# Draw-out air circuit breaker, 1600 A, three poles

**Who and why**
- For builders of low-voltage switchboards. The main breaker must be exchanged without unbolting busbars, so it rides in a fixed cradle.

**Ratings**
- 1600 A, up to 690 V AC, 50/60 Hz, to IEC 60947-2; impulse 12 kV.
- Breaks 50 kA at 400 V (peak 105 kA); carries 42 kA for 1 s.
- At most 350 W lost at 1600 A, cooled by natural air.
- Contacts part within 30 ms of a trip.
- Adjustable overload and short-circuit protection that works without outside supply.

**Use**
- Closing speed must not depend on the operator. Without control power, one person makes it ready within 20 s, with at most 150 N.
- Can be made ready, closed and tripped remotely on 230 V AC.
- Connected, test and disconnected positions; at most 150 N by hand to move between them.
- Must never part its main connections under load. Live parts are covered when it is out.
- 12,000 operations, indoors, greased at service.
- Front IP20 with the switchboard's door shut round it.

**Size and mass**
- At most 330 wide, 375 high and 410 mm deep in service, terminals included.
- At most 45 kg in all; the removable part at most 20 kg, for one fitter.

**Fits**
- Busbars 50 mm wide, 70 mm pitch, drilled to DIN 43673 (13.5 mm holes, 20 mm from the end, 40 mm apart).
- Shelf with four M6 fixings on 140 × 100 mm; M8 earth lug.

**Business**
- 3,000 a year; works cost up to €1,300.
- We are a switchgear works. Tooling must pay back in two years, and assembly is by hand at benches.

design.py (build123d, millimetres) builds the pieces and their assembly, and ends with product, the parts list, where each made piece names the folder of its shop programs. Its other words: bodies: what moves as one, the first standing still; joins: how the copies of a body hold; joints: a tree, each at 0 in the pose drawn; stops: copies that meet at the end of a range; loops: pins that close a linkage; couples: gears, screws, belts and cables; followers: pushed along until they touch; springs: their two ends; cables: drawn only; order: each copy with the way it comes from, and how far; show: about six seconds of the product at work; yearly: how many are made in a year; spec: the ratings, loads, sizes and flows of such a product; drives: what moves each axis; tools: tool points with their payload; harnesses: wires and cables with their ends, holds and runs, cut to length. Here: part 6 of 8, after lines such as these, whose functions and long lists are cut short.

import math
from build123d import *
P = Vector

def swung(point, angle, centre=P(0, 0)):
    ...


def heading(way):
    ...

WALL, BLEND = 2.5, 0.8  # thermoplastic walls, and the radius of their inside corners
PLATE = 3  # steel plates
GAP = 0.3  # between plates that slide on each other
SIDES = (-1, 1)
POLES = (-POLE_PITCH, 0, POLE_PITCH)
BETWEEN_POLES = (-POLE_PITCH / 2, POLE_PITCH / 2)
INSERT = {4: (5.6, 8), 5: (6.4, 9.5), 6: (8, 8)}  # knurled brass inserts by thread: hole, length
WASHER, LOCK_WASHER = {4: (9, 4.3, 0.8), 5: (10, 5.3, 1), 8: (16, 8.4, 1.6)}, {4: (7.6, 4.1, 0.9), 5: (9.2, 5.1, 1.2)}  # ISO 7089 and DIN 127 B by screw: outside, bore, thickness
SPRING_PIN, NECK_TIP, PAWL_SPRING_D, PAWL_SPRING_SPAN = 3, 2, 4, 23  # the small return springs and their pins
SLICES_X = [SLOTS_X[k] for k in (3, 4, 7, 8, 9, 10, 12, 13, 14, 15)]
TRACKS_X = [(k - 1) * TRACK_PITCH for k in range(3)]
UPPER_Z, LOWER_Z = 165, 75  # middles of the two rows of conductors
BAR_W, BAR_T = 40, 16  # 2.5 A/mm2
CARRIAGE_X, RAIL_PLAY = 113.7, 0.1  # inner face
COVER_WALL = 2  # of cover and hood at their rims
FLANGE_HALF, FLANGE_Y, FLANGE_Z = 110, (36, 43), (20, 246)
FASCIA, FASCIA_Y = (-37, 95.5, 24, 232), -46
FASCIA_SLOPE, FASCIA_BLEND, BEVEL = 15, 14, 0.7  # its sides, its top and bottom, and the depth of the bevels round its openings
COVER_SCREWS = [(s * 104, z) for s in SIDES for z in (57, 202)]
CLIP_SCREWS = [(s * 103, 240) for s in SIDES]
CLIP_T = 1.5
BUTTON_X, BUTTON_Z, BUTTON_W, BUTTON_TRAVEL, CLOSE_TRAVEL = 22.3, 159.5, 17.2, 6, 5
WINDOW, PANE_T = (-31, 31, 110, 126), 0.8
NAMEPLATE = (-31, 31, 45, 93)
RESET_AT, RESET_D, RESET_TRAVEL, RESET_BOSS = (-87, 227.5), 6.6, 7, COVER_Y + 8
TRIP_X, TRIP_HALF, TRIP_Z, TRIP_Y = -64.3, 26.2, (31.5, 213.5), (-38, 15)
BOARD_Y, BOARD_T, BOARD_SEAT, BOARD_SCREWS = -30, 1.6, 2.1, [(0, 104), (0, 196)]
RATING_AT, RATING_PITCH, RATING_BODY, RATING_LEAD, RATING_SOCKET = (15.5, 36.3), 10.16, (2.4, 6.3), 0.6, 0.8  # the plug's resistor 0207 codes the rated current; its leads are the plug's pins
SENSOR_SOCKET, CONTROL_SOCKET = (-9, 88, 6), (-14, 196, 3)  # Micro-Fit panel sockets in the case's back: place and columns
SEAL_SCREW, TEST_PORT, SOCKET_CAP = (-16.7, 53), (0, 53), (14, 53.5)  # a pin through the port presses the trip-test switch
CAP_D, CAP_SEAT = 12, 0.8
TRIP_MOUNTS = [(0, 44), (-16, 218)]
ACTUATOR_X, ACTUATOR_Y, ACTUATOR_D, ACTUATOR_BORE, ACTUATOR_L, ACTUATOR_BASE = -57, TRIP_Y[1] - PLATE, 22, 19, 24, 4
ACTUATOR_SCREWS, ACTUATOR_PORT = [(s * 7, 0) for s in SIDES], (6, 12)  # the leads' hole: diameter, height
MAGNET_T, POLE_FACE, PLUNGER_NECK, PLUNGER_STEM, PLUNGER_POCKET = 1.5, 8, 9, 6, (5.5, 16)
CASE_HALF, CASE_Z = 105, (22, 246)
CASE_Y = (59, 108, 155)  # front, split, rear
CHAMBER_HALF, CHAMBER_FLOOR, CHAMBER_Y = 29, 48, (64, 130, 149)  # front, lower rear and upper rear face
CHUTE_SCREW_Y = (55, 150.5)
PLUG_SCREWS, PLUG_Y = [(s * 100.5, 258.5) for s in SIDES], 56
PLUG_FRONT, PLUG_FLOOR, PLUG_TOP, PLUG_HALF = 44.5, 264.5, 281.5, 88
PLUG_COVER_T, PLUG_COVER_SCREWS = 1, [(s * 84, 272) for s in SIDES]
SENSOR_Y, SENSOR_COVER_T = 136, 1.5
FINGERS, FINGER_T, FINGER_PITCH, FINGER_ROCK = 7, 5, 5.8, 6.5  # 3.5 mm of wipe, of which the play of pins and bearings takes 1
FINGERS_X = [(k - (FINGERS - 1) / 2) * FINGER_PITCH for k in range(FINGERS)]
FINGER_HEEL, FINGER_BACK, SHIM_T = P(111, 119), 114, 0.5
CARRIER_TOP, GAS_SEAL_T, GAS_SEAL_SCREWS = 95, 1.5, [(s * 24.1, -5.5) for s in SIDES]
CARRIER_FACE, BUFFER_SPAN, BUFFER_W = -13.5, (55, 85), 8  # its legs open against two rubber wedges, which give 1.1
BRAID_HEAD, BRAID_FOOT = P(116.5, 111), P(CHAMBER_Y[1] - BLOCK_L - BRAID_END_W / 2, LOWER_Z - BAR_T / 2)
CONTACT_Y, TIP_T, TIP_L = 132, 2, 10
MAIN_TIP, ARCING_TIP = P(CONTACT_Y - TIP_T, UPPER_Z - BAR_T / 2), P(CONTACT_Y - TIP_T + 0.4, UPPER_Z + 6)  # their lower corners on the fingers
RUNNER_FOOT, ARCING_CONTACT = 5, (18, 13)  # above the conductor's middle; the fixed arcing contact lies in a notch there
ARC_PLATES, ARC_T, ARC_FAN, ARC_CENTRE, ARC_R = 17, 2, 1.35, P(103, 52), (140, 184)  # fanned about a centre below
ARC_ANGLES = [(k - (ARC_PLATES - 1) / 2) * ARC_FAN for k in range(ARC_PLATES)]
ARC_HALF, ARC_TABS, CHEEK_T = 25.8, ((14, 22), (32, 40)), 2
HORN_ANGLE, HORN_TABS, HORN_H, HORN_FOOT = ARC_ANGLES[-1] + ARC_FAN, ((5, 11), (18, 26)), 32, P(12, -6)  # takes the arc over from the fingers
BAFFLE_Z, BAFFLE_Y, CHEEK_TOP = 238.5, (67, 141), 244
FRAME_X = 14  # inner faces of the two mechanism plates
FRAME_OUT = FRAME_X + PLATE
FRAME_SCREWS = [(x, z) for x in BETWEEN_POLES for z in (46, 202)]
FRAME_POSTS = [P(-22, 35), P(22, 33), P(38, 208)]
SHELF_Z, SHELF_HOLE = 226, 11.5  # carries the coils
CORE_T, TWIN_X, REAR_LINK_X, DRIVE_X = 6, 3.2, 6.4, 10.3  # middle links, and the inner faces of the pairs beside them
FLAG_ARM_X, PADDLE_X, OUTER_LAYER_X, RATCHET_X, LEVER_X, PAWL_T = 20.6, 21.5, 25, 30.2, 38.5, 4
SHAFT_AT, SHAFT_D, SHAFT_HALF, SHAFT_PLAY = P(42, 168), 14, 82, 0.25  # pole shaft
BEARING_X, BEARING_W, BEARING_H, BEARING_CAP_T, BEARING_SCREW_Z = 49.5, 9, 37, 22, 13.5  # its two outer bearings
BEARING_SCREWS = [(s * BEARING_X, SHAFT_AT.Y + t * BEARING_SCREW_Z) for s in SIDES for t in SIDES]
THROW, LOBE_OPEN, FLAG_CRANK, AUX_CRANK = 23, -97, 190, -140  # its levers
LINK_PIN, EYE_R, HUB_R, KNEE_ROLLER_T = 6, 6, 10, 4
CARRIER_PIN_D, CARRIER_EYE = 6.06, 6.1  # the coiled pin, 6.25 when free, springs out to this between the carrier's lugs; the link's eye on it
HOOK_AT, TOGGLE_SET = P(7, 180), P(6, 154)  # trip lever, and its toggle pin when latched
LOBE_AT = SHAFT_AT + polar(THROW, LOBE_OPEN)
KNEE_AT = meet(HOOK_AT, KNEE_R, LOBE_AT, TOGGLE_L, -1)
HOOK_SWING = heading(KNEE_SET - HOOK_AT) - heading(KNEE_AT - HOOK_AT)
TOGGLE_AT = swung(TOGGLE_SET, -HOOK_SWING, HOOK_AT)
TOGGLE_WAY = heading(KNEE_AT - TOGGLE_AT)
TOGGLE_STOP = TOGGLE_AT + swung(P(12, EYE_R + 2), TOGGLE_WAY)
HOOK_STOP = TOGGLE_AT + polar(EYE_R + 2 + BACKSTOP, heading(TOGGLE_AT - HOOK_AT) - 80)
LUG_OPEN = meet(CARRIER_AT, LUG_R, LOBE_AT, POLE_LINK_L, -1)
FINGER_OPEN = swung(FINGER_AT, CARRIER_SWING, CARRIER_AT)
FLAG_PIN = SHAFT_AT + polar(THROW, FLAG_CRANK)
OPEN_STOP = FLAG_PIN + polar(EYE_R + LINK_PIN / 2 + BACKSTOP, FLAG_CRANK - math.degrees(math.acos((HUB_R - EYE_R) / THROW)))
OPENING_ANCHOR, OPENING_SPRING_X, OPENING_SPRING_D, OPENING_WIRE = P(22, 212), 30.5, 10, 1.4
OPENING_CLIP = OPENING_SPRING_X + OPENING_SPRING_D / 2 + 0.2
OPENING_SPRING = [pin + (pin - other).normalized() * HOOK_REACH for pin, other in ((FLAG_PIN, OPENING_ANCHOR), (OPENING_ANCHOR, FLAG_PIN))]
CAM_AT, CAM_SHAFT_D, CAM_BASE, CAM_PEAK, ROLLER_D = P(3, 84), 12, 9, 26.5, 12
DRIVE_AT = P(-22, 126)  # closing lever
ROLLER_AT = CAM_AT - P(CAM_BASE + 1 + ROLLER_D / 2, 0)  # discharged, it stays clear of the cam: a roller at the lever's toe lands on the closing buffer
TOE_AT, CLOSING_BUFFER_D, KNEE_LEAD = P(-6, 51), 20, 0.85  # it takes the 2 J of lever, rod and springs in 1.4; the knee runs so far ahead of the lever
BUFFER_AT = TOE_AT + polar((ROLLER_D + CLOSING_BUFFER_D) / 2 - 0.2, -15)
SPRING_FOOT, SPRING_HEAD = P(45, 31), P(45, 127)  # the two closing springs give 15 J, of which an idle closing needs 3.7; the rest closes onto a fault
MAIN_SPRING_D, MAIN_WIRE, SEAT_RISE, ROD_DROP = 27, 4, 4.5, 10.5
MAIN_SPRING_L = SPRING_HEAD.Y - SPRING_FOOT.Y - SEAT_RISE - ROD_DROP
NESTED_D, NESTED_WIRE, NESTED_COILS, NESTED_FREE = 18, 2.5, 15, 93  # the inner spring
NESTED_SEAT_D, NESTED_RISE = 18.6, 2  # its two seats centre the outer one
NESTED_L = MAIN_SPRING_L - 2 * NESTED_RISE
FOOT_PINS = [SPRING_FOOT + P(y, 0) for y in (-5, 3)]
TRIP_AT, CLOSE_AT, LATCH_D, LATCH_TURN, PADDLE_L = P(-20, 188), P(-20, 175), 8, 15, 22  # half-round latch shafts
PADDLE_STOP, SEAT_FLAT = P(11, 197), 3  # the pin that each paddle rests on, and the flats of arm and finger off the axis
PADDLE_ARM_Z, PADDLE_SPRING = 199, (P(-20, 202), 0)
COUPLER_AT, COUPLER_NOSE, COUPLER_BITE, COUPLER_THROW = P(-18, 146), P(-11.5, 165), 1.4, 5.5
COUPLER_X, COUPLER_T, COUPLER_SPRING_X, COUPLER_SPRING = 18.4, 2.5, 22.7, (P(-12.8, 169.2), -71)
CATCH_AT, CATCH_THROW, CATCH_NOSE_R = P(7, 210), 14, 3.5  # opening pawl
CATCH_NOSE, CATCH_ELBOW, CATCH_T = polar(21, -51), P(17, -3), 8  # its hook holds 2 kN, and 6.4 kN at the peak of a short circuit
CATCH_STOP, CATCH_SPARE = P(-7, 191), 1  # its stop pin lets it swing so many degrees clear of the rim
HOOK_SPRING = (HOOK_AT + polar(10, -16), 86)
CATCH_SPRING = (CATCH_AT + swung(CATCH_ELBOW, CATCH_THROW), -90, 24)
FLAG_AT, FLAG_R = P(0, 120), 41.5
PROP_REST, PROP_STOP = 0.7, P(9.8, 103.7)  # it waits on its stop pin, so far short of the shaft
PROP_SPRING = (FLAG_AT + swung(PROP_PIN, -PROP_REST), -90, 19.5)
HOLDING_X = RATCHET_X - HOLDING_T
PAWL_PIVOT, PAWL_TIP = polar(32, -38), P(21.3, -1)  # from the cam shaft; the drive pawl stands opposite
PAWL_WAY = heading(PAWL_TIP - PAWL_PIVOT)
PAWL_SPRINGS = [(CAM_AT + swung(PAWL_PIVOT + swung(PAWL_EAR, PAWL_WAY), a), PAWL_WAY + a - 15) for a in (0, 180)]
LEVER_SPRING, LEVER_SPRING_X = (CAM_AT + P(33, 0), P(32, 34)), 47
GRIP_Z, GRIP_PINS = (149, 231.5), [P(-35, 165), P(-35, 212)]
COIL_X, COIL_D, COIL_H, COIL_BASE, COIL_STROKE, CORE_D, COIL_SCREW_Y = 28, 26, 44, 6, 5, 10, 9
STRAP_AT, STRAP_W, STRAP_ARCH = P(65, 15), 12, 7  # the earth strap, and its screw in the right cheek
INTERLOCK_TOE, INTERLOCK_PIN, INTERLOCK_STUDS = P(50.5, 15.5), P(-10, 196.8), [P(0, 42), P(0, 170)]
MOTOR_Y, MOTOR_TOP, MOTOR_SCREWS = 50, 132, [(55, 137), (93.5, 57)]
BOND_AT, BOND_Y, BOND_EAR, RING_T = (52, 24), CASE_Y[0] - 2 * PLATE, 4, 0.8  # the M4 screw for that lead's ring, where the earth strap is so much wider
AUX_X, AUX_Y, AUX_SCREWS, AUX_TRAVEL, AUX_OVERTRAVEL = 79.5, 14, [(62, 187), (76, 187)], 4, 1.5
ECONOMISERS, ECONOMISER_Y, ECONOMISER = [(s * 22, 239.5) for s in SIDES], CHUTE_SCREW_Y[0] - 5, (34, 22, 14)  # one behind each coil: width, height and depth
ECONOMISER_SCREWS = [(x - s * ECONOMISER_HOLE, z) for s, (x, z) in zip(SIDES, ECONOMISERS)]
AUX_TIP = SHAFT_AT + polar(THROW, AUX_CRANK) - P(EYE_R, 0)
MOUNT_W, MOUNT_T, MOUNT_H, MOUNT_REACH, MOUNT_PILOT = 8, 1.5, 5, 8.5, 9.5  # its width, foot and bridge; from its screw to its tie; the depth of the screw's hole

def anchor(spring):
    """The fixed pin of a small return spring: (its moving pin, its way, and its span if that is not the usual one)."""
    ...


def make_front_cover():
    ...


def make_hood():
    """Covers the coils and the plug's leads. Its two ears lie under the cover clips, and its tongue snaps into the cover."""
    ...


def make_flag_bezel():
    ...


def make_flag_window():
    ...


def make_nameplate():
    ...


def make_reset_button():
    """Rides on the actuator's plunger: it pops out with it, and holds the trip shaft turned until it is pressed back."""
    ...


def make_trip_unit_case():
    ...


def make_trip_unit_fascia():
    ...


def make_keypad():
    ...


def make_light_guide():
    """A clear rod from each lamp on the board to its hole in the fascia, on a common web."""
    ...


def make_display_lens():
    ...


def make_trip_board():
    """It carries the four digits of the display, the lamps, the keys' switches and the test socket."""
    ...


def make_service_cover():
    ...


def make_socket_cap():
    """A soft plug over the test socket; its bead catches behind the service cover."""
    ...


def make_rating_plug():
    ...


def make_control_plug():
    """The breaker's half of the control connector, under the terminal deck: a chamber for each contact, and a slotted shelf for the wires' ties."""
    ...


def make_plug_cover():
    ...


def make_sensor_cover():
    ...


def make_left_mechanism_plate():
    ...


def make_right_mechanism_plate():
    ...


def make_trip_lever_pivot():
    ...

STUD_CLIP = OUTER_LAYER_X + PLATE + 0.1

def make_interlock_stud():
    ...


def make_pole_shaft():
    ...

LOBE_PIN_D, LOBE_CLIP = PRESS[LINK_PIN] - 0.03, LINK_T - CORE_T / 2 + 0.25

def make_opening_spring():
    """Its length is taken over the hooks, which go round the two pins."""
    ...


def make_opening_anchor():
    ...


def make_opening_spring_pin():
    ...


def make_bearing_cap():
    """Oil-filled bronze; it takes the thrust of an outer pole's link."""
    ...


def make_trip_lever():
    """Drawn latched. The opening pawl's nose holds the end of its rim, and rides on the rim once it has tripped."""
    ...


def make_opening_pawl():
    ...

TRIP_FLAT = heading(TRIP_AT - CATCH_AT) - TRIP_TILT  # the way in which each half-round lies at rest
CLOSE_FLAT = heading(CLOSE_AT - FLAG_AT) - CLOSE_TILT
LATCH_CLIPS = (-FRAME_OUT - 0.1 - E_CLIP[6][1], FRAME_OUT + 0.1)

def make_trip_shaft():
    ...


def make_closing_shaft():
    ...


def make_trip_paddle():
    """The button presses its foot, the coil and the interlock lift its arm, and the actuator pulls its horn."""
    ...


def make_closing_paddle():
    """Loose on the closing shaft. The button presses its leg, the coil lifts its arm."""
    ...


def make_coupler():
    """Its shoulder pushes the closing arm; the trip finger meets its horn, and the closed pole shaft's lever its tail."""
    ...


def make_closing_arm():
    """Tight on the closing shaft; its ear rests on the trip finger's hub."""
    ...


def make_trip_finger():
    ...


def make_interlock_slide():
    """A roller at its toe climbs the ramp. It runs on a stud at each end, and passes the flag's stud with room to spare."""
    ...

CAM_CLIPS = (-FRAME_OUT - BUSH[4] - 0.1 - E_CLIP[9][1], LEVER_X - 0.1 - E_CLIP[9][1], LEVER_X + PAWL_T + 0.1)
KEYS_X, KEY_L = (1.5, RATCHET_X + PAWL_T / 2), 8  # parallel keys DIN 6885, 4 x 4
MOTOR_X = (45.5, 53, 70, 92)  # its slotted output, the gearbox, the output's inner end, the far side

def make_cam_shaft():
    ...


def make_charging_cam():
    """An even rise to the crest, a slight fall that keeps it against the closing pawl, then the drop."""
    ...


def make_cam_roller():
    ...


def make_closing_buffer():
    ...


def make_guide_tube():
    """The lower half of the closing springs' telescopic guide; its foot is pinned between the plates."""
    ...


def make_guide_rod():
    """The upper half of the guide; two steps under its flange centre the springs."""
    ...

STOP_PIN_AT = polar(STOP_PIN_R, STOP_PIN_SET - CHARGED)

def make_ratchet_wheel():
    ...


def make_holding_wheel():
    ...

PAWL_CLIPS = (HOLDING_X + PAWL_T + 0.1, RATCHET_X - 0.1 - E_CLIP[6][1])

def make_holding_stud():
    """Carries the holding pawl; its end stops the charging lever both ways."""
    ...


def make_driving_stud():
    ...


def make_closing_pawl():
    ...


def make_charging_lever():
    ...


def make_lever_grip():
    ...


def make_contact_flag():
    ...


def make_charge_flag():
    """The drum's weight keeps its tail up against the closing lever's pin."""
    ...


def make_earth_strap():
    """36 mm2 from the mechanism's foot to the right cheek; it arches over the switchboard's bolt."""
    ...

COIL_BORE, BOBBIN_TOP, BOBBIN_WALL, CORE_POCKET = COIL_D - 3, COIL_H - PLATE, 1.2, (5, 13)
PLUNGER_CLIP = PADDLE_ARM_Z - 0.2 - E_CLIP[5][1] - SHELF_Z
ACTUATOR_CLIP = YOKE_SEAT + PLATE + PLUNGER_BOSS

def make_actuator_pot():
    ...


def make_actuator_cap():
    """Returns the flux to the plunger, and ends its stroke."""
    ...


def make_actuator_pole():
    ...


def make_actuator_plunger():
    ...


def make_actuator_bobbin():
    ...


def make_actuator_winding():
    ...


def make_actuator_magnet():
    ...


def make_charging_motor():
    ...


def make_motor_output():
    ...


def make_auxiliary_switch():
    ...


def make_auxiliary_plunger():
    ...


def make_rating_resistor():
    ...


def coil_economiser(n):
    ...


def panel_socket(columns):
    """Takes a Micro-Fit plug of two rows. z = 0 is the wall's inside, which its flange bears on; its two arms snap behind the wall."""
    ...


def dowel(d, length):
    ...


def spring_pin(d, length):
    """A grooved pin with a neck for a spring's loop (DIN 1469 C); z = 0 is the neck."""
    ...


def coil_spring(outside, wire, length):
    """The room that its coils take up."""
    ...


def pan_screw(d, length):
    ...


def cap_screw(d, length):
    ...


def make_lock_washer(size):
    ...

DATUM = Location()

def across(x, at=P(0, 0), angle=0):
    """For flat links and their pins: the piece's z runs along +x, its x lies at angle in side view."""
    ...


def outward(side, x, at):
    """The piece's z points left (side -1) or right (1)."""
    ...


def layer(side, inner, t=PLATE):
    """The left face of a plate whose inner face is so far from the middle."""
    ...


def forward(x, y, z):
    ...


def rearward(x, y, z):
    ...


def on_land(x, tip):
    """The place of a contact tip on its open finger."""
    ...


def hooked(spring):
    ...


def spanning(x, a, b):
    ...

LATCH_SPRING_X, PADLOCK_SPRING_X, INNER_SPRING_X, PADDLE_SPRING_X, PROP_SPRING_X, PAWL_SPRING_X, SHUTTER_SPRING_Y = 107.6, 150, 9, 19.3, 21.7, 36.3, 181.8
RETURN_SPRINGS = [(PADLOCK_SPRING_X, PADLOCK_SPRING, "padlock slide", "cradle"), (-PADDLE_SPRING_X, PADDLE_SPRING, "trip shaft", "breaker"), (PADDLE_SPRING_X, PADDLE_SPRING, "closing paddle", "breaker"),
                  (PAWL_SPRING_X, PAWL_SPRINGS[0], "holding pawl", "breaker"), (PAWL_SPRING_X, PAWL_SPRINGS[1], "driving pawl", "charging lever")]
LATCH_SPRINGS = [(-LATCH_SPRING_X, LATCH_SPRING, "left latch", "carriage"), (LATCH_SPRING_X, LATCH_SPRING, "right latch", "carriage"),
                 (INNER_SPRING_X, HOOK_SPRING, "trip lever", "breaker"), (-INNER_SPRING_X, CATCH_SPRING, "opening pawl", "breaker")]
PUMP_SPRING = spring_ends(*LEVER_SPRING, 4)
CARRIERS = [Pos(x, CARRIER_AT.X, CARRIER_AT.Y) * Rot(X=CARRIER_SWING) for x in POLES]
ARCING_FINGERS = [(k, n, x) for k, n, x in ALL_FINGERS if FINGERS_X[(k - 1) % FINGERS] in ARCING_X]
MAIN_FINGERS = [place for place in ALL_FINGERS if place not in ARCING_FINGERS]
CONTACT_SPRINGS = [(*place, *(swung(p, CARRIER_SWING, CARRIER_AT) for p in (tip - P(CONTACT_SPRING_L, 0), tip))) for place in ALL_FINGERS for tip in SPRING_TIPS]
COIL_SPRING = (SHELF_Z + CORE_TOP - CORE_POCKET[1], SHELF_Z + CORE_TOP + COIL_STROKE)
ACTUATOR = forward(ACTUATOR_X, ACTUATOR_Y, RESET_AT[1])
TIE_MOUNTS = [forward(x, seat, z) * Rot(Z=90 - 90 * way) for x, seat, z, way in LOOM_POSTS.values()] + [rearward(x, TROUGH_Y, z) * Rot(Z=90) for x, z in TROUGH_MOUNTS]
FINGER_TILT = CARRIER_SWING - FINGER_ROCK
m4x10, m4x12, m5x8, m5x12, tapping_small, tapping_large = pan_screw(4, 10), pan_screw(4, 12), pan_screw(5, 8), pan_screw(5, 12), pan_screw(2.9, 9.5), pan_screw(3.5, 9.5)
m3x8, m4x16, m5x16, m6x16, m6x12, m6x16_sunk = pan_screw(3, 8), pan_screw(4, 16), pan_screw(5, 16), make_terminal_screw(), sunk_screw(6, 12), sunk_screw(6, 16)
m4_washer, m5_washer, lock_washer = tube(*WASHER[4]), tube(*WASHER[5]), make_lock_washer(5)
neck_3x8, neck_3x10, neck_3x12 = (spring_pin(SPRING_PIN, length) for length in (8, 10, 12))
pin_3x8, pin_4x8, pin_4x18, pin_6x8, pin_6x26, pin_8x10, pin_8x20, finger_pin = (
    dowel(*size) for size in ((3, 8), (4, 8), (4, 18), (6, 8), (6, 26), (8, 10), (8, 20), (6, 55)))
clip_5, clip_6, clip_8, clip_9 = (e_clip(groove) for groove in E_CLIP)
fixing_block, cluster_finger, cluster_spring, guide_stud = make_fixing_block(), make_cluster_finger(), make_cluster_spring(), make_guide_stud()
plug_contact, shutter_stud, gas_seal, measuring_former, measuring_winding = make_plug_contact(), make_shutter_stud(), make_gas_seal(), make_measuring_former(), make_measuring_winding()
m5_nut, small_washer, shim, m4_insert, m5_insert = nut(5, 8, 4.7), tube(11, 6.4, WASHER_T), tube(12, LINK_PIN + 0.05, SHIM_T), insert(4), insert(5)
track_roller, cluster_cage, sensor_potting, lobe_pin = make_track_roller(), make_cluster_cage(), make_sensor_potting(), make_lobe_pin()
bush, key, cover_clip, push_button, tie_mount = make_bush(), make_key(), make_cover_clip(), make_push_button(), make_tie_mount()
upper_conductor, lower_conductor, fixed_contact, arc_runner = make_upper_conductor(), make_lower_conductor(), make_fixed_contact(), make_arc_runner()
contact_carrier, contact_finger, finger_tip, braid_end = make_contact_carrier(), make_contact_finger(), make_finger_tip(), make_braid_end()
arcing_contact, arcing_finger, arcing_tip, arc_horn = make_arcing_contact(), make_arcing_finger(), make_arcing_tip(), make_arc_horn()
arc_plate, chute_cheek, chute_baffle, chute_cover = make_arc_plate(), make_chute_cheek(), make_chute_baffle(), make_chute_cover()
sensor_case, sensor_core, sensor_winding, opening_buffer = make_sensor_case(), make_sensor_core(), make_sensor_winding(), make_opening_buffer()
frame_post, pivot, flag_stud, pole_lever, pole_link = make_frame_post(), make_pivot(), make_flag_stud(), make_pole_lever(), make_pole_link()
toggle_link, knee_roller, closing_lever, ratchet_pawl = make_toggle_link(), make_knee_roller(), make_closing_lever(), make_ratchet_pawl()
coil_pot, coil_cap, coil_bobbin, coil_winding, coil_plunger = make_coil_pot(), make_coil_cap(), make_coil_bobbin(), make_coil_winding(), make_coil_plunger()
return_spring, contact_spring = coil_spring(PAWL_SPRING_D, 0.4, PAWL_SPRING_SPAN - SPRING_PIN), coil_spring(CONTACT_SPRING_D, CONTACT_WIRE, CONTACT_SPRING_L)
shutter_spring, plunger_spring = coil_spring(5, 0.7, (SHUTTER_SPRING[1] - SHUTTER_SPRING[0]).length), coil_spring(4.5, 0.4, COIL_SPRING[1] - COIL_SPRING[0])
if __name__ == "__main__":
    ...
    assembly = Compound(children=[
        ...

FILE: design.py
        *[forward(x, CONTACT_Y + TIP_T, UPPER_Z + RUNNER_FOOT) * arcing_contact for x in POLES],  # Arcing contact
        *[Pos(x, CONTACT_Y, UPPER_Z) * arc_runner for x in POLES],  # Arc runner
        *[place * contact_carrier for place in CARRIERS],  # Contact carrier
        *[across(x + layer(s, BAR_W / 2, BUFFER_W), P(CHAMBER_Y[0], 0)) * opening_buffer for x in POLES for s in SIDES],  # Opening buffer
        *[place * Pos(0, 0, CARRIER_TOP) * gas_seal for place in CARRIERS],  # Gas seal
        *[place * Pos(x, y, CARRIER_TOP + GAS_SEAL_T) * tapping_small for place in CARRIERS for x, y in GAS_SEAL_SCREWS],  # Gas seal screw
        *[across(x - FINGER_T / 2, FINGER_OPEN, FINGER_TILT) * contact_finger for _, _, x in MAIN_FINGERS],  # Contact finger
        *[on_land(x, MAIN_TIP) * finger_tip for _, _, x in MAIN_FINGERS],  # Finger tip
        *[across(x - FINGER_T / 2, FINGER_OPEN, FINGER_TILT) * arcing_finger for _, _, x in ARCING_FINGERS],  # Arcing finger
        *[on_land(x, ARCING_TIP) * arcing_tip for _, _, x in ARCING_FINGERS],  # Arcing tip
        *[across(x - 27.5, FINGER_OPEN) * finger_pin for x in POLES],  # Finger pin
        *[across(x + u - (FINGER_PITCH + SHIM_T) / 2, FINGER_OPEN) * shim for x in POLES for u in FINGERS_X[1:]],  # Finger shim
        *[spanning(x, a, b) * contact_spring for _, _, x, a, b in CONTACT_SPRINGS],  # Contact spring
        *[across(x + 0.1 - BAR_W / 2, BRAID_FOOT) * braid_end for x in POLES],  # Braid end
        *[Pos(x, ARC_CENTRE.X, ARC_CENTRE.Y) * Rot(X=a) * forward(0, ARC_T / 2, ARC_R[0]) * arc_plate for x in POLES for a in ARC_ANGLES],  # Arc plate
        *[Pos(x, ARC_CENTRE.X, ARC_CENTRE.Y) * Rot(X=HORN_ANGLE) * Pos(0, 0, ARC_R[0]) * arc_horn for x in POLES],  # Arc horn
        *[across(x + layer(s, ARC_HALF, CHEEK_T), ARC_CENTRE) * chute_cheek for x in POLES for s in SIDES],  # Chute cheek
        *[Pos(x, 0, BAFFLE_Z) * chute_baffle for x in POLES],  # Chute baffle
        *[Pos(x, 0, CASE_Z[1]) * chute_cover for x in POLES],  # Chute cover
        *[Pos(x, y, CASE_Z[1] + 4) * m4x12 for x in POLES for y in CHUTE_SCREW_Y],  # Chute screw
        *[rearward(x, SENSOR_Y, LOWER_Z) * sensor_case for x in POLES],  # Sensor case
        *[rearward(x, SENSOR_Y, LOWER_Z) * sensor_core for x in POLES],  # Sensor core
        *[rearward(x, SENSOR_Y, LOWER_Z) * sensor_winding for x in POLES],  # Sensor winding
        *[rearward(x, SENSOR_Y, LOWER_Z) * measuring_former for x in POLES],  # Measuring former
        *[rearward(x, SENSOR_Y, LOWER_Z) * measuring_winding for x in POLES],  # Measuring winding
        *[rearward(x, SENSOR_Y, LOWER_Z) * sensor_potting for x in POLES],  # Sensor potting
        rearward(0, CASE_Y[2], LOWER_Z) * make_sensor_cover(),  # Sensor cover-1
        *[rearward(x, CASE_Y[2] + SENSOR_COVER_T, LOWER_Z) * m4x10 for x in BETWEEN_POLES],  # Sensor cover screw
        DATUM * make_control_plug(),  # Control plug-1
        *[Pos(x + u, 0, 0) * plug_contact for x in SLICES_X for u in TRACKS_X],  # Plug contact
        forward(0, PLUG_FRONT, 0) * make_plug_cover(),  # Plug cover-1
        *[forward(x, PLUG_FRONT - PLUG_COVER_T, z) * tapping_small for x, z in PLUG_COVER_SCREWS],  # Plug cover screw
        *[forward(x, PLUG_Y - PLATE, z) * m4x10 for x, z in PLUG_SCREWS],  # Plug screw

        Pos(-FRAME_X, 0, 0) * make_left_mechanism_plate(),  # Left mechanism plate-1
        Pos(FRAME_X, 0, 0) * make_right_mechanism_plate(),  # Right mechanism plate-1
        *[across(-FRAME_X, p) * frame_post for p in FRAME_POSTS],  # Frame post
        *[outward(s, s * FRAME_OUT, p) * m5x12 for s in SIDES for p in FRAME_POSTS],  # Frame screw
        *[forward(x, CASE_Y[0] - PLATE, z) * m5x16 for x, z in FRAME_SCREWS if (x, z) != FRAME_SCREWS[2]],  # Mechanism screw
        DATUM * make_earth_strap(),  # Earth strap-1
        forward(FRAME_SCREWS[2][0], CASE_Y[0] - 2 * PLATE, FRAME_SCREWS[2][1]) * pan_screw(5, 20),  # Foot screw-1
        outward(-1, CASE_HALF - PLATE, STRAP_AT) * m5x8,  # Strap screw-1
        forward(BOND_AT[0], BOND_Y - RING_T, BOND_AT[1]) * m4_washer,  # Bond washer-1
        forward(BOND_AT[0], BOND_Y - RING_T - WASHER[4][2], BOND_AT[1]) * make_lock_washer(4),  # Bond lock washer-1
        forward(BOND_AT[0], BOND_Y - RING_T - WASHER[4][2] - LOCK_WASHER[4][2], BOND_AT[1]) * pan_screw(4, 6),  # Bond screw-1
        *[place * tie_mount for place in TIE_MOUNTS],  # Tie mount
        *[place * Pos(0, 0, MOUNT_T) * tapping_small for place in TIE_MOUNTS],  # Tie mount screw
        across(0, HOOK_AT) * make_trip_lever_pivot(),  # Trip lever pivot-1
        *[across(0, p) * pivot for p in (CATCH_AT, DRIVE_AT, BUFFER_AT)],  # Pivot
        across(GAP - DRIVE_X, BUFFER_AT) * make_closing_buffer(),  # Closing buffer-1
        *[across(FRAME_OUT - 35, p) * dowel(4, 35) for p in (*FOOT_PINS, HOOK_STOP, CATCH_STOP)],  # Frame pin
        *[outward(s, 0, FLAG_AT) * flag_stud for s in SIDES],  # Flag stud
        *[outward(-1, 0, p) * make_interlock_stud() for p in INTERLOCK_STUDS],  # Interlock stud
        *[outward(s, s * STUD_CLIP, p) * clip_6 for s, p in zip((-1, 1, -1, -1), (FLAG_AT, FLAG_AT, *INTERLOCK_STUDS))],  # Stud clip
        *[outward(s, s * (FRAME_X - 1.7), OPEN_STOP) * pin_6x8 for s in SIDES],  # Open stop
        across(0, SHAFT_AT) * make_pole_shaft(),  # Pole shaft-1
        *[across(s * BEARING_X - BEARING_W / 2, SHAFT_AT) * make_bearing_cap() for s in SIDES],  # Bearing cap
        *[forward(x, SHAFT_AT.X - BEARING_CAP_T, z) * cap_screw(5, 35) for x, z in BEARING_SCREWS],  # Bearing screw
        *[across(x + layer(s, TWIN_X), SHAFT_AT, LOBE_OPEN) * pole_lever for x in POLES for s in SIDES],  # Pole lever
        *[across(layer(s, FRAME_OUT + GAP), SHAFT_AT, FLAG_CRANK) * pole_lever for s in SIDES],  # Pole lever
        across(AUX_X - PLATE / 2, SHAFT_AT, AUX_CRANK) * pole_lever,  # Pole lever-9
        outward(-1, -FRAME_OUT - GAP, FLAG_PIN) * pin_6x8,  # Flag pin-1
        across(0, FLAG_PIN) * make_opening_spring_pin(),  # Opening spring pin-1
        across(0, OPENING_ANCHOR) * make_opening_anchor(),  # Opening anchor-1
        spanning(OPENING_SPRING_X, *OPENING_SPRING) * Rot(Z=90) * make_opening_spring(),  # Opening spring-1
        *[across(OPENING_CLIP, p) * clip_5 for p in (FLAG_PIN, OPENING_ANCHOR)],  # Opening spring clip
        *[across(x - CORE_T / 2, LOBE_AT, heading(LUG_OPEN - LOBE_AT)) * pole_link for x in POLES],  # Pole link
        *[across(x, LOBE_AT) * lobe_pin for x in POLES],  # Lobe pin
        *[across(x + LOBE_CLIP, LOBE_AT, 30) * clip_5 for x in POLES],  # Lobe clip
        *[across(x - 8, LUG_OPEN) * dowel(CARRIER_PIN_D, 16) for x in POLES],  # Carrier pin
        across(-CORE_T / 2, HOOK_AT, -HOOK_SWING) * make_trip_lever(),  # Trip lever-1
        across(-6, TOGGLE_STOP) * dowel(4, 12),  # Toggle stop-1
        *[across(layer(s, TWIN_X), TOGGLE_AT, TOGGLE_WAY) * toggle_link for s in SIDES],  # Toggle link
        *[across(layer(s, REAR_LINK_X), KNEE_AT, heading(LOBE_AT - KNEE_AT)) * toggle_link for s in SIDES],  # Toggle link
        across(-6, TOGGLE_AT) * dowel(6, 12),  # Toggle pin-1
        across(-13, KNEE_AT) * pin_6x26,  # Knee pin-1
        *[across(layer(s, REAR_LINK_X + PLATE + GAP, KNEE_ROLLER_T), KNEE_AT) * knee_roller for s in SIDES],  # Knee roller
        across(-CATCH_T / 2, CATCH_AT, CATCH_THROW) * make_opening_pawl(),  # Opening pawl-1
        *[outward(s, s * INNER_SPRING_X, spring[0]) * neck_3x12 for s, spring in ((1, HOOK_SPRING), (-1, CATCH_SPRING))],  # Inner spring pin
        *[outward(-s, s * INNER_SPRING_X, anchor(spring)) * neck_3x10 for s, spring in ((1, HOOK_SPRING), (-1, CATCH_SPRING))],  # Inner anchor
        across(0, TRIP_AT, TRIP_FLAT) * make_trip_shaft(),  # Trip shaft-1
        across(0, CLOSE_AT, CLOSE_FLAT) * make_closing_shaft(),  # Closing shaft-1
        *[across(x, p) * clip_6 for p in (TRIP_AT, CLOSE_AT) for x in LATCH_CLIPS],  # Latch shaft clip
        across(-PADDLE_X - PLATE, TRIP_AT) * make_trip_paddle(),  # Trip paddle-1
        across(PADDLE_X, CLOSE_AT) * make_closing_paddle(),  # Closing paddle-1
        across(PADDLE_X + PLATE - 6, COUPLER_AT) * dowel(4, 6),  # Coupler pin-1
        across(COUPLER_X, COUPLER_AT) * make_coupler(),  # Coupler-1
        across(COUPLER_X, CLOSE_AT) * make_closing_arm(),  # Closing arm-1
        across(COUPLER_X, TRIP_AT) * make_trip_finger(),  # Trip finger-1
        *[across(COUPLER_SPRING_X, p) * spring_pin(3, 6) for p in (COUPLER_SPRING[0], anchor(COUPLER_SPRING))],  # Coupler spring pin
        spanning(COUPLER_SPRING_X, *hooked(COUPLER_SPRING)) * coil_spring(3.2, 0.35, PAWL_SPRING_SPAN - SPRING_PIN),  # Coupler spring-1
        *[outward(s, s * FRAME_X, PADDLE_STOP) * dowel(4, 10) for s in SIDES],  # Paddle stop
        *[outward(-s, s * PADDLE_SPRING_X, PADDLE_SPRING[0]) * neck_3x8 for s in SIDES],  # Paddle pin
        *[outward(s, s * PADDLE_SPRING_X, anchor(PADDLE_SPRING)) * neck_3x8 for s in SIDES],  # Paddle anchor
        across(-OUTER_LAYER_X - PLATE, FLAG_AT) * make_interlock_slide(),  # Interlock slide-1
        outward(-1, -PADDLE_X - GAP, INTERLOCK_PIN) * pin_4x8,  # Interlock pin-1
        outward(-1, -OUTER_LAYER_X - PLATE, INTERLOCK_TOE) * guide_stud,  # Guide stud-7
        outward(-1, -OUTER_LAYER_X - PLATE - RAIL_PLAY, INTERLOCK_TOE) * track_roller,  # Track roller-5
        across(0, FLAG_AT) * make_contact_flag(),  # Contact flag-1
        across(0, FLAG_AT) * make_charge_flag(),  # Charge flag-1

        across(0, CAM_AT) * make_cam_shaft(),  # Cam shaft-1
        *[outward(-s, s * FRAME_OUT, CAM_AT) * bush for s in SIDES],  # Bush
        *[across(x, CAM_AT) * key for x in KEYS_X],  # Key
        across(-CORE_T / 2, CAM_AT) * make_charging_cam(),  # Charging cam-1
        across(RATCHET_X, CAM_AT) * make_ratchet_wheel(),  # Ratchet wheel-1
        across(HOLDING_X, CAM_AT) * make_holding_wheel(),  # Holding wheel-1
        outward(-1, RATCHET_X + PAWL_T, CAM_AT + STOP_PIN_AT) * dowel(6, 10),  # Ratchet pin-1
        *[across(x, CAM_AT, 90) * clip_9 for x in CAM_CLIPS],  # Cam shaft clip
        *[across(layer(s, DRIVE_X), DRIVE_AT) * closing_lever for s in SIDES],  # Closing lever
        *[across(GAP - DRIVE_X, p) * make_cam_roller() for p in (ROLLER_AT, SPRING_HEAD, TOE_AT)],  # Cam roller
        *[across(-13, p) * pin_6x26 for p in (ROLLER_AT, TOE_AT)],  # Roller pin
        across(-DRIVE_X - PLATE, SPRING_HEAD) * dowel(6, 40),  # Rod pin-1
        Pos(0, SPRING_FOOT.X, SPRING_FOOT.Y) * make_guide_tube(),  # Guide tube-1
        Pos(0, SPRING_HEAD.X, SPRING_HEAD.Y) * make_guide_rod(),  # Guide rod-1
        Pos(0, SPRING_FOOT.X, SPRING_FOOT.Y + SEAT_RISE) * coil_spring(MAIN_SPRING_D, MAIN_WIRE, MAIN_SPRING_L),  # Closing spring-1
        Pos(0, SPRING_FOOT.X, SPRING_FOOT.Y + SEAT_RISE + NESTED_RISE) * coil_spring(NESTED_D, NESTED_WIRE, NESTED_L),  # Inner closing spring-1
        across(OUTER_LAYER_X, FLAG_AT, -PROP_REST) * make_closing_pawl(),  # Closing pawl-1
        across(FRAME_X, PROP_STOP) * dowel(4, 14),  # Closing pawl stop-1
        outward(-1, PROP_SPRING_X, PROP_SPRING[0]) * neck_3x8,  # Closing pawl pin-1
        across(PROP_SPRING_X, anchor(PROP_SPRING)) * neck_3x10,  # Closing pawl anchor-1
        spanning(PROP_SPRING_X, *hooked(PROP_SPRING)) * coil_spring(PAWL_SPRING_D, 0.6, PROP_SPRING[2] - SPRING_PIN),  # Closing pawl spring-1
        *[across(x, CAM_AT + swung(PAWL_PIVOT, a), PAWL_WAY + a) * ratchet_pawl for x, a in ((HOLDING_X, 0), (RATCHET_X, 180))],  # Ratchet pawl
        across(PAWL_SPRING_X, PAWL_SPRINGS[0][0]) * neck_3x10,  # Holding pawl pin-1
        across(PAWL_SPRING_X, PAWL_SPRINGS[1][0]) * neck_3x8,  # Driving pawl pin-1
        across(0, CAM_AT + PAWL_PIVOT) * make_holding_stud(),  # Holding stud-1
        across(0, CAM_AT - PAWL_PIVOT) * make_driving_stud(),  # Driving stud-1
        *[across(x, CAM_AT + swung(PAWL_PIVOT, a), heading(PAWL_PIVOT) + a + 180) * clip_6 for x, a in zip(PAWL_CLIPS, (0, 180))],  # Pawl clip
        across(PAWL_SPRING_X, anchor(PAWL_SPRINGS[0])) * spring_pin(3, 24),  # Holding anchor-1
        outward(-1, PAWL_SPRING_X, anchor(PAWL_SPRINGS[1])) * neck_3x8,  # Driving anchor-1
        across(LEVER_X, CAM_AT) * make_charging_lever(),  # Charging lever-1
        Pos(LEVER_X + PAWL_T / 2, 0, 0) * make_lever_grip(),  # Lever grip-1
        *[across(LEVER_X + PAWL_T / 2 - 4, p) * pin_3x8 for p in GRIP_PINS],  # Grip pin
        across(LEVER_SPRING_X, LEVER_SPRING[0]) * spring_pin(4, 10),  # Lever pin-1
        across(LEVER_SPRING_X, LEVER_SPRING[1]) * spring_pin(4, 35),  # Lever anchor-1
        spanning(LEVER_SPRING_X, *PUMP_SPRING) * coil_spring(7, 0.8, (PUMP_SPRING[1] - PUMP_SPRING[0]).length),  # Lever spring-1
        DATUM * make_charging_motor(),  # Charging motor-1
        across(MOTOR_X[0], CAM_AT) * make_motor_output(),  # Motor output-1
        *[forward(x, MOTOR_Y - 4, z) * m5x12 for x, z in MOTOR_SCREWS],  # Motor screw

        *[Pos(s * COIL_X, 0, SHELF_Z) * coil_pot for s in SIDES],  # Coil pot
        *[Pos(s * COIL_X, 0, SHELF_Z) * coil_cap for s in SIDES],  # Coil cap
        *[Pos(s * COIL_X, 0, SHELF_Z) * coil_bobbin for s in SIDES],  # Coil bobbin
        *[Pos(s * COIL_X, 0, SHELF_Z + COIL_BASE + BOBBIN_WALL) * coil_winding for s in SIDES],  # Coil winding
        *[Pos(s * COIL_X, 0, SHELF_Z) * coil_plunger for s in SIDES],  # Coil plunger
        *[Pos(s * COIL_X, 0, SHELF_Z + PLUNGER_CLIP) * Rot(Z=90 + 90 * s) * clip_5 for s in SIDES],  # Plunger clip
        *[Pos(s * COIL_X, 0, COIL_SPRING[0]) * plunger_spring for s in SIDES],  # Plunger spring
        *[Pos(s * COIL_X, t * COIL_SCREW_Y, SHELF_Z - PLATE) * Rot(X=180) * m3x8 for s in SIDES for t in SIDES],  # Coil screw
        forward(ECONOMISERS[0][0], ECONOMISER_Y, ECONOMISERS[0][1]) * coil_economiser(1),  # Shunt economiser-1
        forward(ECONOMISERS[1][0], ECONOMISER_Y, ECONOMISERS[1][1]) * Rot(Z=180) * coil_economiser(2),  # Closing economiser-1
        *[forward(x, ECONOMISER_Y - ECONOMISER[2], z) * pan_screw(4, 20) for x, z in ECONOMISER_SCREWS],  # Economiser screw
        DATUM * make_auxiliary_switch(),  # Auxiliary switch-1
        forward(AUX_X, AUX_TIP.X, AUX_TIP.Y) * make_auxiliary_plunger(),  # Auxiliary plunger-1
        *[forward(x, AUX_Y - PLATE, z) * m4x12 for x, z in AUX_SCREWS],  # Auxiliary screw
        *[spanning(x, *hooked(spring)) * return_spring for x, spring, _, _ in RETURN_SPRINGS],  # Return spring
        *[spanning(x, *hooked(spring)) * coil_spring(PAWL_SPRING_D, 0.6, PAWL_SPRING_SPAN - SPRING_PIN) for x, spring, _, _ in LATCH_SPRINGS],  # Latch spring

        Pos(TRIP_X, 0, 0) * make_trip_unit_case(),  # Trip unit case-1
        rearward(TRIP_X + SENSOR_SOCKET[0], TRIP_Y[1] - PLATE, SENSOR_SOCKET[1]) * panel_socket(SENSOR_SOCKET[2]),  # Sensor socket-1
        rearward(TRIP_X + CONTROL_SOCKET[0], TRIP_Y[1] - PLATE, CONTROL_SOCKET[1]) * panel_socket(CONTROL_SOCKET[2]),  # Control socket-1
        *[forward(TRIP_X + u, TRIP_Y[1] - PLATE, z) * m4x12 for u, z in TRIP_MOUNTS],  # Trip unit screw
        Pos(TRIP_X, 0, 0) * make_trip_unit_fascia(),  # Trip unit fascia-1
        Pos(TRIP_X, 0, 0) * make_keypad(),  # Keypad-1
        Pos(TRIP_X, 0, 0) * make_light_guide(),  # Light guide-1
        forward(TRIP_X, TRIP_Y[0] + WALL - 0.1, 0) * make_display_lens(),  # Display lens-1
        forward(TRIP_X, BOARD_Y + BOARD_T, 0) * make_trip_board(),  # Trip board-1
        *[rearward(TRIP_X + u, BOARD_Y + BOARD_T + BOARD_SEAT, z) * tapping_small for u, z in BOARD_SCREWS],  # Board screw
        Pos(TRIP_X, 0, 0) * make_service_cover(),  # Service cover-1

        forward(TRIP_X + SEAL_SCREW[0], TRIP_Y[0] + WALL, SEAL_SCREW[1]) * tapping_small,  # Sealing screw-1
        forward(TRIP_X + SOCKET_CAP[0], TRIP_Y[0] + CAP_SEAT, SOCKET_CAP[1]) * make_socket_cap(),  # Socket cap-1
        Pos(TRIP_X, 0, 0) * make_rating_plug(),  # Rating plug-1
        Pos(TRIP_X + RATING_AT[0], TRIP_Y[0] + 2 + RATING_BODY[0] / 2, RATING_AT[1]) * make_rating_resistor(),  # Rating resistor-1
        ACTUATOR * Rot(Z=180) * make_actuator_pot(),  # Actuator pot-1
        ACTUATOR * Pos(0, 0, ACTUATOR_BASE) * make_actuator_magnet(),  # Actuator magnet-1
        ACTUATOR * make_actuator_pole(),  # Actuator pole-1
        ACTUATOR * make_actuator_bobbin(),  # Actuator bobbin-1
        ACTUATOR * Pos(0, 0, ACTUATOR_BASE + BOBBIN_WALL) * make_actuator_winding(),  # Actuator winding-1
        ACTUATOR * Pos(0, 0, POLE_FACE) * coil_spring(5.2, 0.7, PLUNGER_POCKET[1]),  # Actuator spring-1
        ACTUATOR * make_actuator_cap(),  # Actuator cap-1
        ACTUATOR * make_actuator_plunger(),  # Actuator plunger-1
        ACTUATOR * Pos(0, 0, ACTUATOR_CLIP) * Rot(Z=-90) * clip_5,  # Actuator clip-1
        *[rearward(ACTUATOR_X + u, TRIP_Y[1], RESET_AT[1]) * pan_screw(3, 6) for u, _ in ACTUATOR_SCREWS],  # Actuator screw
        DATUM * make_reset_button(),  # Reset button-1

        DATUM * make_front_cover(),  # Front cover-1
        DATUM * make_hood(),  # Hood-1
        *[forward(x, FLANGE_Y[1] - WALL, z) * m4x12 for x, z in COVER_SCREWS],  # Cover screw
        *[forward(x, FLANGE_Y[0] - COVER_WALL - CLIP_T * (x > 0), z) * Rot(Y=180 * (x > 0)) * cover_clip for x, z in CLIP_SCREWS],  # Cover clip
        *[forward(x, FLANGE_Y[0] - COVER_WALL - CLIP_T, z) * m4x16 for x, z in CLIP_SCREWS],  # Clip screw
        Pos(-BUTTON_X, FASCIA_Y - 0.5, BUTTON_Z) * push_button,  # Open button-1
        Pos(BUTTON_X, FASCIA_Y - 0.5, BUTTON_Z) * Rot(Y=180) * push_button,  # Close button-1
        Pos(0, FASCIA_Y, sum(WINDOW[2:]) / 2) * make_flag_bezel(),  # Flag bezel-1
        forward(0, FASCIA_Y + BEVEL + PANE_T, 0) * make_flag_window(),  # Flag window-1
        forward(0, FASCIA_Y + 0.3, sum(NAMEPLATE[2:]) / 2) * make_nameplate(),  # Nameplate-1
    ])


# ================================================================ product
YELLOW, BRIGHT, BLACK_STEEL, SILVER = "#efe3a8 zinc", "zinc steel", "blackened steel", "silver"  # the first is yellow passivated
GREY, BEIGE, DARK, BLACK, RED = "#8f8f9b plastic", "#c9c4bb plastic", "#6c686e plastic", "#1b1b1d plastic", "#cc2530 plastic"
SHEET, HARD, TURNED, COPPER, HOUSING, NYLON, LAMINATE = "mild steel S235", "case-hardening steel 16MnCr5", "free-cutting steel 11SMnPb30", "copper ETP", "PC-ABS V0", "PA6-GF30 V0", "GPO-3 laminate"
MADE = [
    (SHEET, YELLOW, "Left plate, Right plate, Floor, Floor pad, Rear tie, Left guide, Right guide, Interlock ramp"),
    (SHEET, BRIGHT, "Left cheek, Right cheek, Lever hub, Hex collar, Barring lever, Cover clip, "
                    "Trip paddle, Trip finger, Closing paddle, Interlock slide"),
    (SHEET, "nickel", "Arc runner, Arc horn"),
    (SHEET, BLACK_STEEL, "Inner wall, Bulkhead, Padlock slide, Position pointer, Charging lever"),
    ("structural steel S355", BLACK_STEEL, "Racking cam, Pole shaft, Pole lever"),
    ("structural steel S355", BRIGHT, "Coupler, Closing arm, Rail, Rail latch, Carriage plate, Racking lever, Lock plate, Left mechanism plate, Right mechanism plate"),
    ("steel DC01", BRIGHT, "Cross rail, Arc plate"),
    ("steel C45", BLACK_STEEL, "Toggle link, Cam pin"),
    ("alloy steel 42CrMo4", BLACK_STEEL, "Cross shaft, Racking screw, Crank grip, Crank arm, Crank shaft, Cam shaft, Holding stud, Pivot, Trip lever pivot"),  # hardened and tempered as sold
    (HARD, BLACK_STEEL, "Trip lever, Opening pawl, Closing pawl, Trip shaft, Closing shaft, Charging cam, Cam roller, Knee roller, Closing lever, Ratchet wheel, Holding wheel, Ratchet pawl, Lobe pin"),
    (TURNED, BRIGHT, "Bay post, Tie bar, Frame post, Release button, Release rod, Rocker pin, Pointer stud, Flag stud, Interlock stud, Driving stud, Guide tube, Guide rod, Coil pot, Coil cap, Coil plunger, "
                     "Carrying pin, Position rod, Opening anchor, Opening spring pin, Actuator pot, Actuator cap"),
    (TURNED, "nickel", "Actuator pole, Actuator plunger"),
    ("cold-heading steel C10C", BRIGHT, "Guide stud"),
    ("brass C360", "brass", "Traveller, Detent block"),
    ("sintered bronze", "bronze", "Bearing cap, Track roller"),
    ("brass C260", SILVER, "Lower track, Middle track, Upper track"),
    (COPPER, SILVER, "Main terminal, Fixing block, Cluster finger, Upper conductor, Lower conductor"),
    (COPPER, "copper", "Contact finger, Arcing finger, Braid end"),
    ("silver contact AgNi", SILVER, "Fixed contact, Finger tip"),
    ("tungsten-copper contact", "copper", "Arcing contact, Arcing tip"),
    ("copper winding", "copper", "Coil winding, Actuator winding, Sensor winding, Measuring winding"),
    ("grain-oriented electrical steel", "steel", "Sensor core"),
    ("stainless spring steel 301", "stainless steel", "Cluster spring, Clamp spring"),
    ("copper CuCr1Zr", "tin", "Left earth spring, Right earth spring"),
    (COPPER, "tin", "Earth strap"),
    ("stainless steel 304", "stainless steel", "Cluster cage"),
    ("phosphor bronze", SILVER, "Plug contact"),
    ("BMC", BEIGE, "Rear panel, Chute cover, Chute cheek, Gas barrier"),
    ("BMC", "#dedad4 plastic", "Top shield"),
    ("BMC", "#3c3c40 plastic", "Front casing, Contact carrier"),
    ("BMC", "#8c8272 plastic", "Rear casing"),
    (LAMINATE, "#a5392f plastic", "Cluster screen, Upper shutter, Lower shutter, Sensor cover, Chute baffle, Gas seal, Plug cover"),
    ("cast epoxy", BLACK, "Sensor potting"),
    ("G10 laminate", "#b9c48f plastic", "Pole link"),
    ("insulation winding", "#b9c48f plastic", "Shaft sleeve"),
    (HOUSING, GREY, "Front cover, Racking column"),
    (HOUSING, "#8b8e9c plastic", "Hood"),
    (HOUSING, DARK, "Trip unit case, Trip unit fascia, Service cover"),
    ("TPE", "#48464b plastic", "Socket cap"),
    (HOUSING, BLACK, "Flag bezel, Rating plug, Position plate"),
    (HOUSING, RED, "Open button, Lever grip"),
    (HOUSING, "#3fa357 plastic", "Close button"),
    (HOUSING, "#3f7d78 plastic", "Contact flag"),
    (HOUSING, "#d9d9d9 plastic", "Charge flag, Pointer arrow"),
    (NYLON, BEIGE, "Left grip, Right grip, Terminal holder, Terminal slice, Slice lid, Terminal deck"),
    (NYLON, BLACK, "Shutter stud, Control plug, Sensor case, Measuring former, Coil bobbin, Actuator bobbin"),
    (NYLON, RED, "Reset button"),
    ("acetal (POM)", "#74747f plastic", "Side guide"),
    ("silicone", "black rubber", "Keypad"),
    ("rubber FKM", "black rubber", "Opening buffer"),  # 90 Shore A
    ("rubber PU", "#b98a2e rubber", "Closing buffer"),  # 95 Shore A
    ("acrylic", "#54201e plastic", "Display lens"),
    ("PC", "clear", "Light guide, Flag window"),
    ("polyester film", "#737878 plastic", "Nameplate"),
    ("polyester film", "#55566a plastic", "Terminal label, Switch label"),
    ("FR4", "#1f6b3a plastic", "Trip board"),
]
# Machine screws without a lock washer have a locking patch to DIN 267-28, which is not drawn
STANDARD = {
    "ISO7045 M3x6": "Actuator screw", "ISO7045 M3x8": "Coil screw", "ISO7045 M4x6": "Bond screw", "ISO7045 M4x10": "Sensor cover screw, Plug screw", "ISO7045 M4x16": "Clip screw", "ISO7045 M4x20": "Economiser screw", "ISO4762 M5x35": "Bearing screw",
    "ISO7045 M4x12": "Detent screw, Column screw, Screen screw, Chute screw, Auxiliary screw, Trip unit screw, Cover screw",
    "ISO7045 M5x8": "Guide screw, Earth screw, Strap screw", "ISO7045 M5x20": "Foot screw",
    "ISO7045 M5x10": "Rear tie screw", "ISO7045 M5x12": "Floor screw, Panel screw, Bay screw, Tie screw, Frame screw, Motor screw", "ISO7045 M5x16": "Mechanism screw",
    "ISO4762 M5x55": "Casing bolt", "ISO4762 M6x12": "Stop screw", "ISO7380 M6x16": "Terminal screw", "ISO10642 M5x10": "Cheek screw", "ISO10642 M6x12": "Side guide screw", "ISO10642 M6x16": "Conductor screw",
    "ISO4017 M8x16": "Earth bolt", "ISO4032 M8": "Earth nut", "ISO4032 M4": "Column nut",
    "ISO7089 M8": "Earth washer", "ISO7089 M5": "Floor washer, Guide washer", "ISO7089 M4": "Cross rail washer, Holder washer, Bond washer",
    "TAPPING 2.9x9.5": "Deck screw, Board screw, Sealing screw, Gas seal screw, Plug cover screw, Tie mount screw", "TAPPING 3.5x9.5": "Shield screw, Cross rail screw",
    "TAPPING 3.5x13": "Shield side screw", "TAPPING 3.5x32": "Holder screw",
    "DIN6799 5": "Release clip, Lobe clip, Plunger clip, Opening spring clip, Actuator clip", "DIN6799 6": "Stud clip, Latch shaft clip, Pawl clip, Pointer clip", "DIN6799 8": "Rocker clip", "DIN6799 9": "Cam shaft clip",
    "ISO2338 3x8": "Grip pin", "ISO2338 4x6": "Coupler pin", "ISO2338 4x10": "Paddle stop", "ISO2338 4x14": "Closing pawl stop",
    "ISO2338 4x8": "Barring pin, Interlock pin", "ISO2338 4x12": "Pointer pin", "ISO2338 6x8": "Open stop, Flag pin", "ISO2338 8x10": "Pull pin",
}
HARD_PINS = {(4, 10): "Crank pin", (4, 12): "Toggle stop", (4, 18): "Collar pin", (5, 28): "Hub pin", (4, 35): "Frame pin", (6, 10): "Ratchet pin", (6, 12): "Toggle pin",
             (6, 26): "Knee pin, Roller pin", (6, 40): "Rod pin", (6, 55): "Finger pin", (8, 20): "Traveller pin"}
SPRING_PINS = {(3, 6): "Coupler spring pin", (3, 8): "Closing pawl pin, Latch pin, Paddle pin, Paddle anchor, Driving pawl pin, Driving anchor", (3, 10): "Closing pawl anchor, Shutter pin, Inner anchor, Holding pawl pin", (3, 12): "Latch anchor, Barring anchor, Inner spring pin",
               (3, 14): "Barring spring pin", (3, 24): "Holding anchor", (4, 10): "Lever pin", (4, 35): "Lever anchor"}
MOTOR = "spring-charging gear motor 230 V 75 W, 12 rpm, with freewheel output, limit switch, JST VH socket and earth lead"
AUXILIARY = "auxiliary switch block 230 V 6 A, 4 changeover contacts, tabs 4.8"


def tapped(d, pitch, a, b):
    return {"male": False, "d": d, "pitch": pitch, "from": a, "to": b}


pieces = {name: {"folder": name.lower().replace(" ", "_"), "material": material, "finish": finish} for material, finish, names in MADE for name in names.split(", ")}
pieces |= {name: {"bought": size} for size, names in STANDARD.items() for name in names.split(", ")}
pieces |= {name: {"bought": f"hardened dowel pin ISO 8734 {d} m6 x {length}", "material": "bearing steel 100Cr6", "finish": "steel", "grams": round(0.006 * d * d * length, 1)}
           for (d, length), names in HARD_PINS.items() for name in names.split(", ")}
pieces |= {name: {"bought": f"grooved pin with neck DIN 1469 C {d} x {length}", "material": "steel", "finish": "steel", "grams": round(0.006 * d * d * length, 1)}
           for (d, length), names in SPRING_PINS.items() for name in names.split(", ")}
pieces |= {name: {"bought": sold, "material": "spring steel", "finish": "steel", "grams": grams} for name, sold, grams in (
    ("Return spring", "tension spring 0.4 x 4 x 13", 0.3), ("Shutter spring", "tension spring 0.7 x 5 x 90", 5), ("Lever spring", "tension spring 0.8 x 7 x 36", 3),
    *[(name, "tension spring 0.6 x 4 x 11.5, 16 coils", 0.5) for name in ("Latch spring", "Closing pawl spring")], ("Coupler spring", "tension spring 0.35 x 3.2 x 13, 20 coils", 0.2),
    ("Release spring", "compression spring 0.7 x 8.5 x 26", 0.8), ("Plunger spring", "compression spring 0.4 x 4.5 x 22", 0.2), ("Actuator spring", "compression spring 0.7 x 5.2 x 36, 19 coils", 0.9))}
pieces |= {name: {"folder": name.lower().replace(" ", "_"), "material": "spring steel", "finish": "steel"} for name in ("Closing spring", "Inner closing spring", "Opening spring", "Contact spring")}
pieces |= {
    "Bush": {"bought": "flanged sintered bush 12 x 18 x 8", "material": "sintered bronze", "finish": "bronze", "grams": 11},
    "Terminal washer": {"bought": "small washer ISO7092 M6", "material": "steel", "finish": BRIGHT, "grams": 0.8},
    **{name: {"bought": "spring lock washer DIN 127 B 5", "material": "steel", "finish": BRIGHT, "grams": 0.4} for name in ("Floor lock washer", "Guide lock washer", "Earth lock washer")},
    "Bond lock washer": {"bought": "spring lock washer DIN 127 B 4", "material": "steel", "finish": BRIGHT, "grams": 0.2},
    "Shutter nut": {"bought": "polyamide hexagon nut DIN 34814 M5", "material": "PA6", "finish": BLACK, "grams": 0.2, "threads": [tapped(5, 0.8, [0, 0, 0], [0, 0, 4.7])]},
    "Finger shim": {"bought": "shim ring DIN 988 6 x 12 x 0.5", "material": "stainless steel 304", "finish": "stainless steel", "grams": 0.3},
    **{name: {"bought": f"knurled press-in insert for plastics M{d} x {INSERT[d][1]}", "material": "brass", "finish": "brass", "grams": 1, "threads": [tapped(d, pitch, [0, 0, 0], [0, 0, INSERT[d][1]])]}
       for name, d, pitch in (*((f"{place} insert", 4, 0.7) for place in ("Front", "Chute", "Rear", "Screen")), *((f"{place} insert", 5, 0.8) for place in ("Casing", "Cheek", "Motor")), ("Side guide insert", 6, 1))},
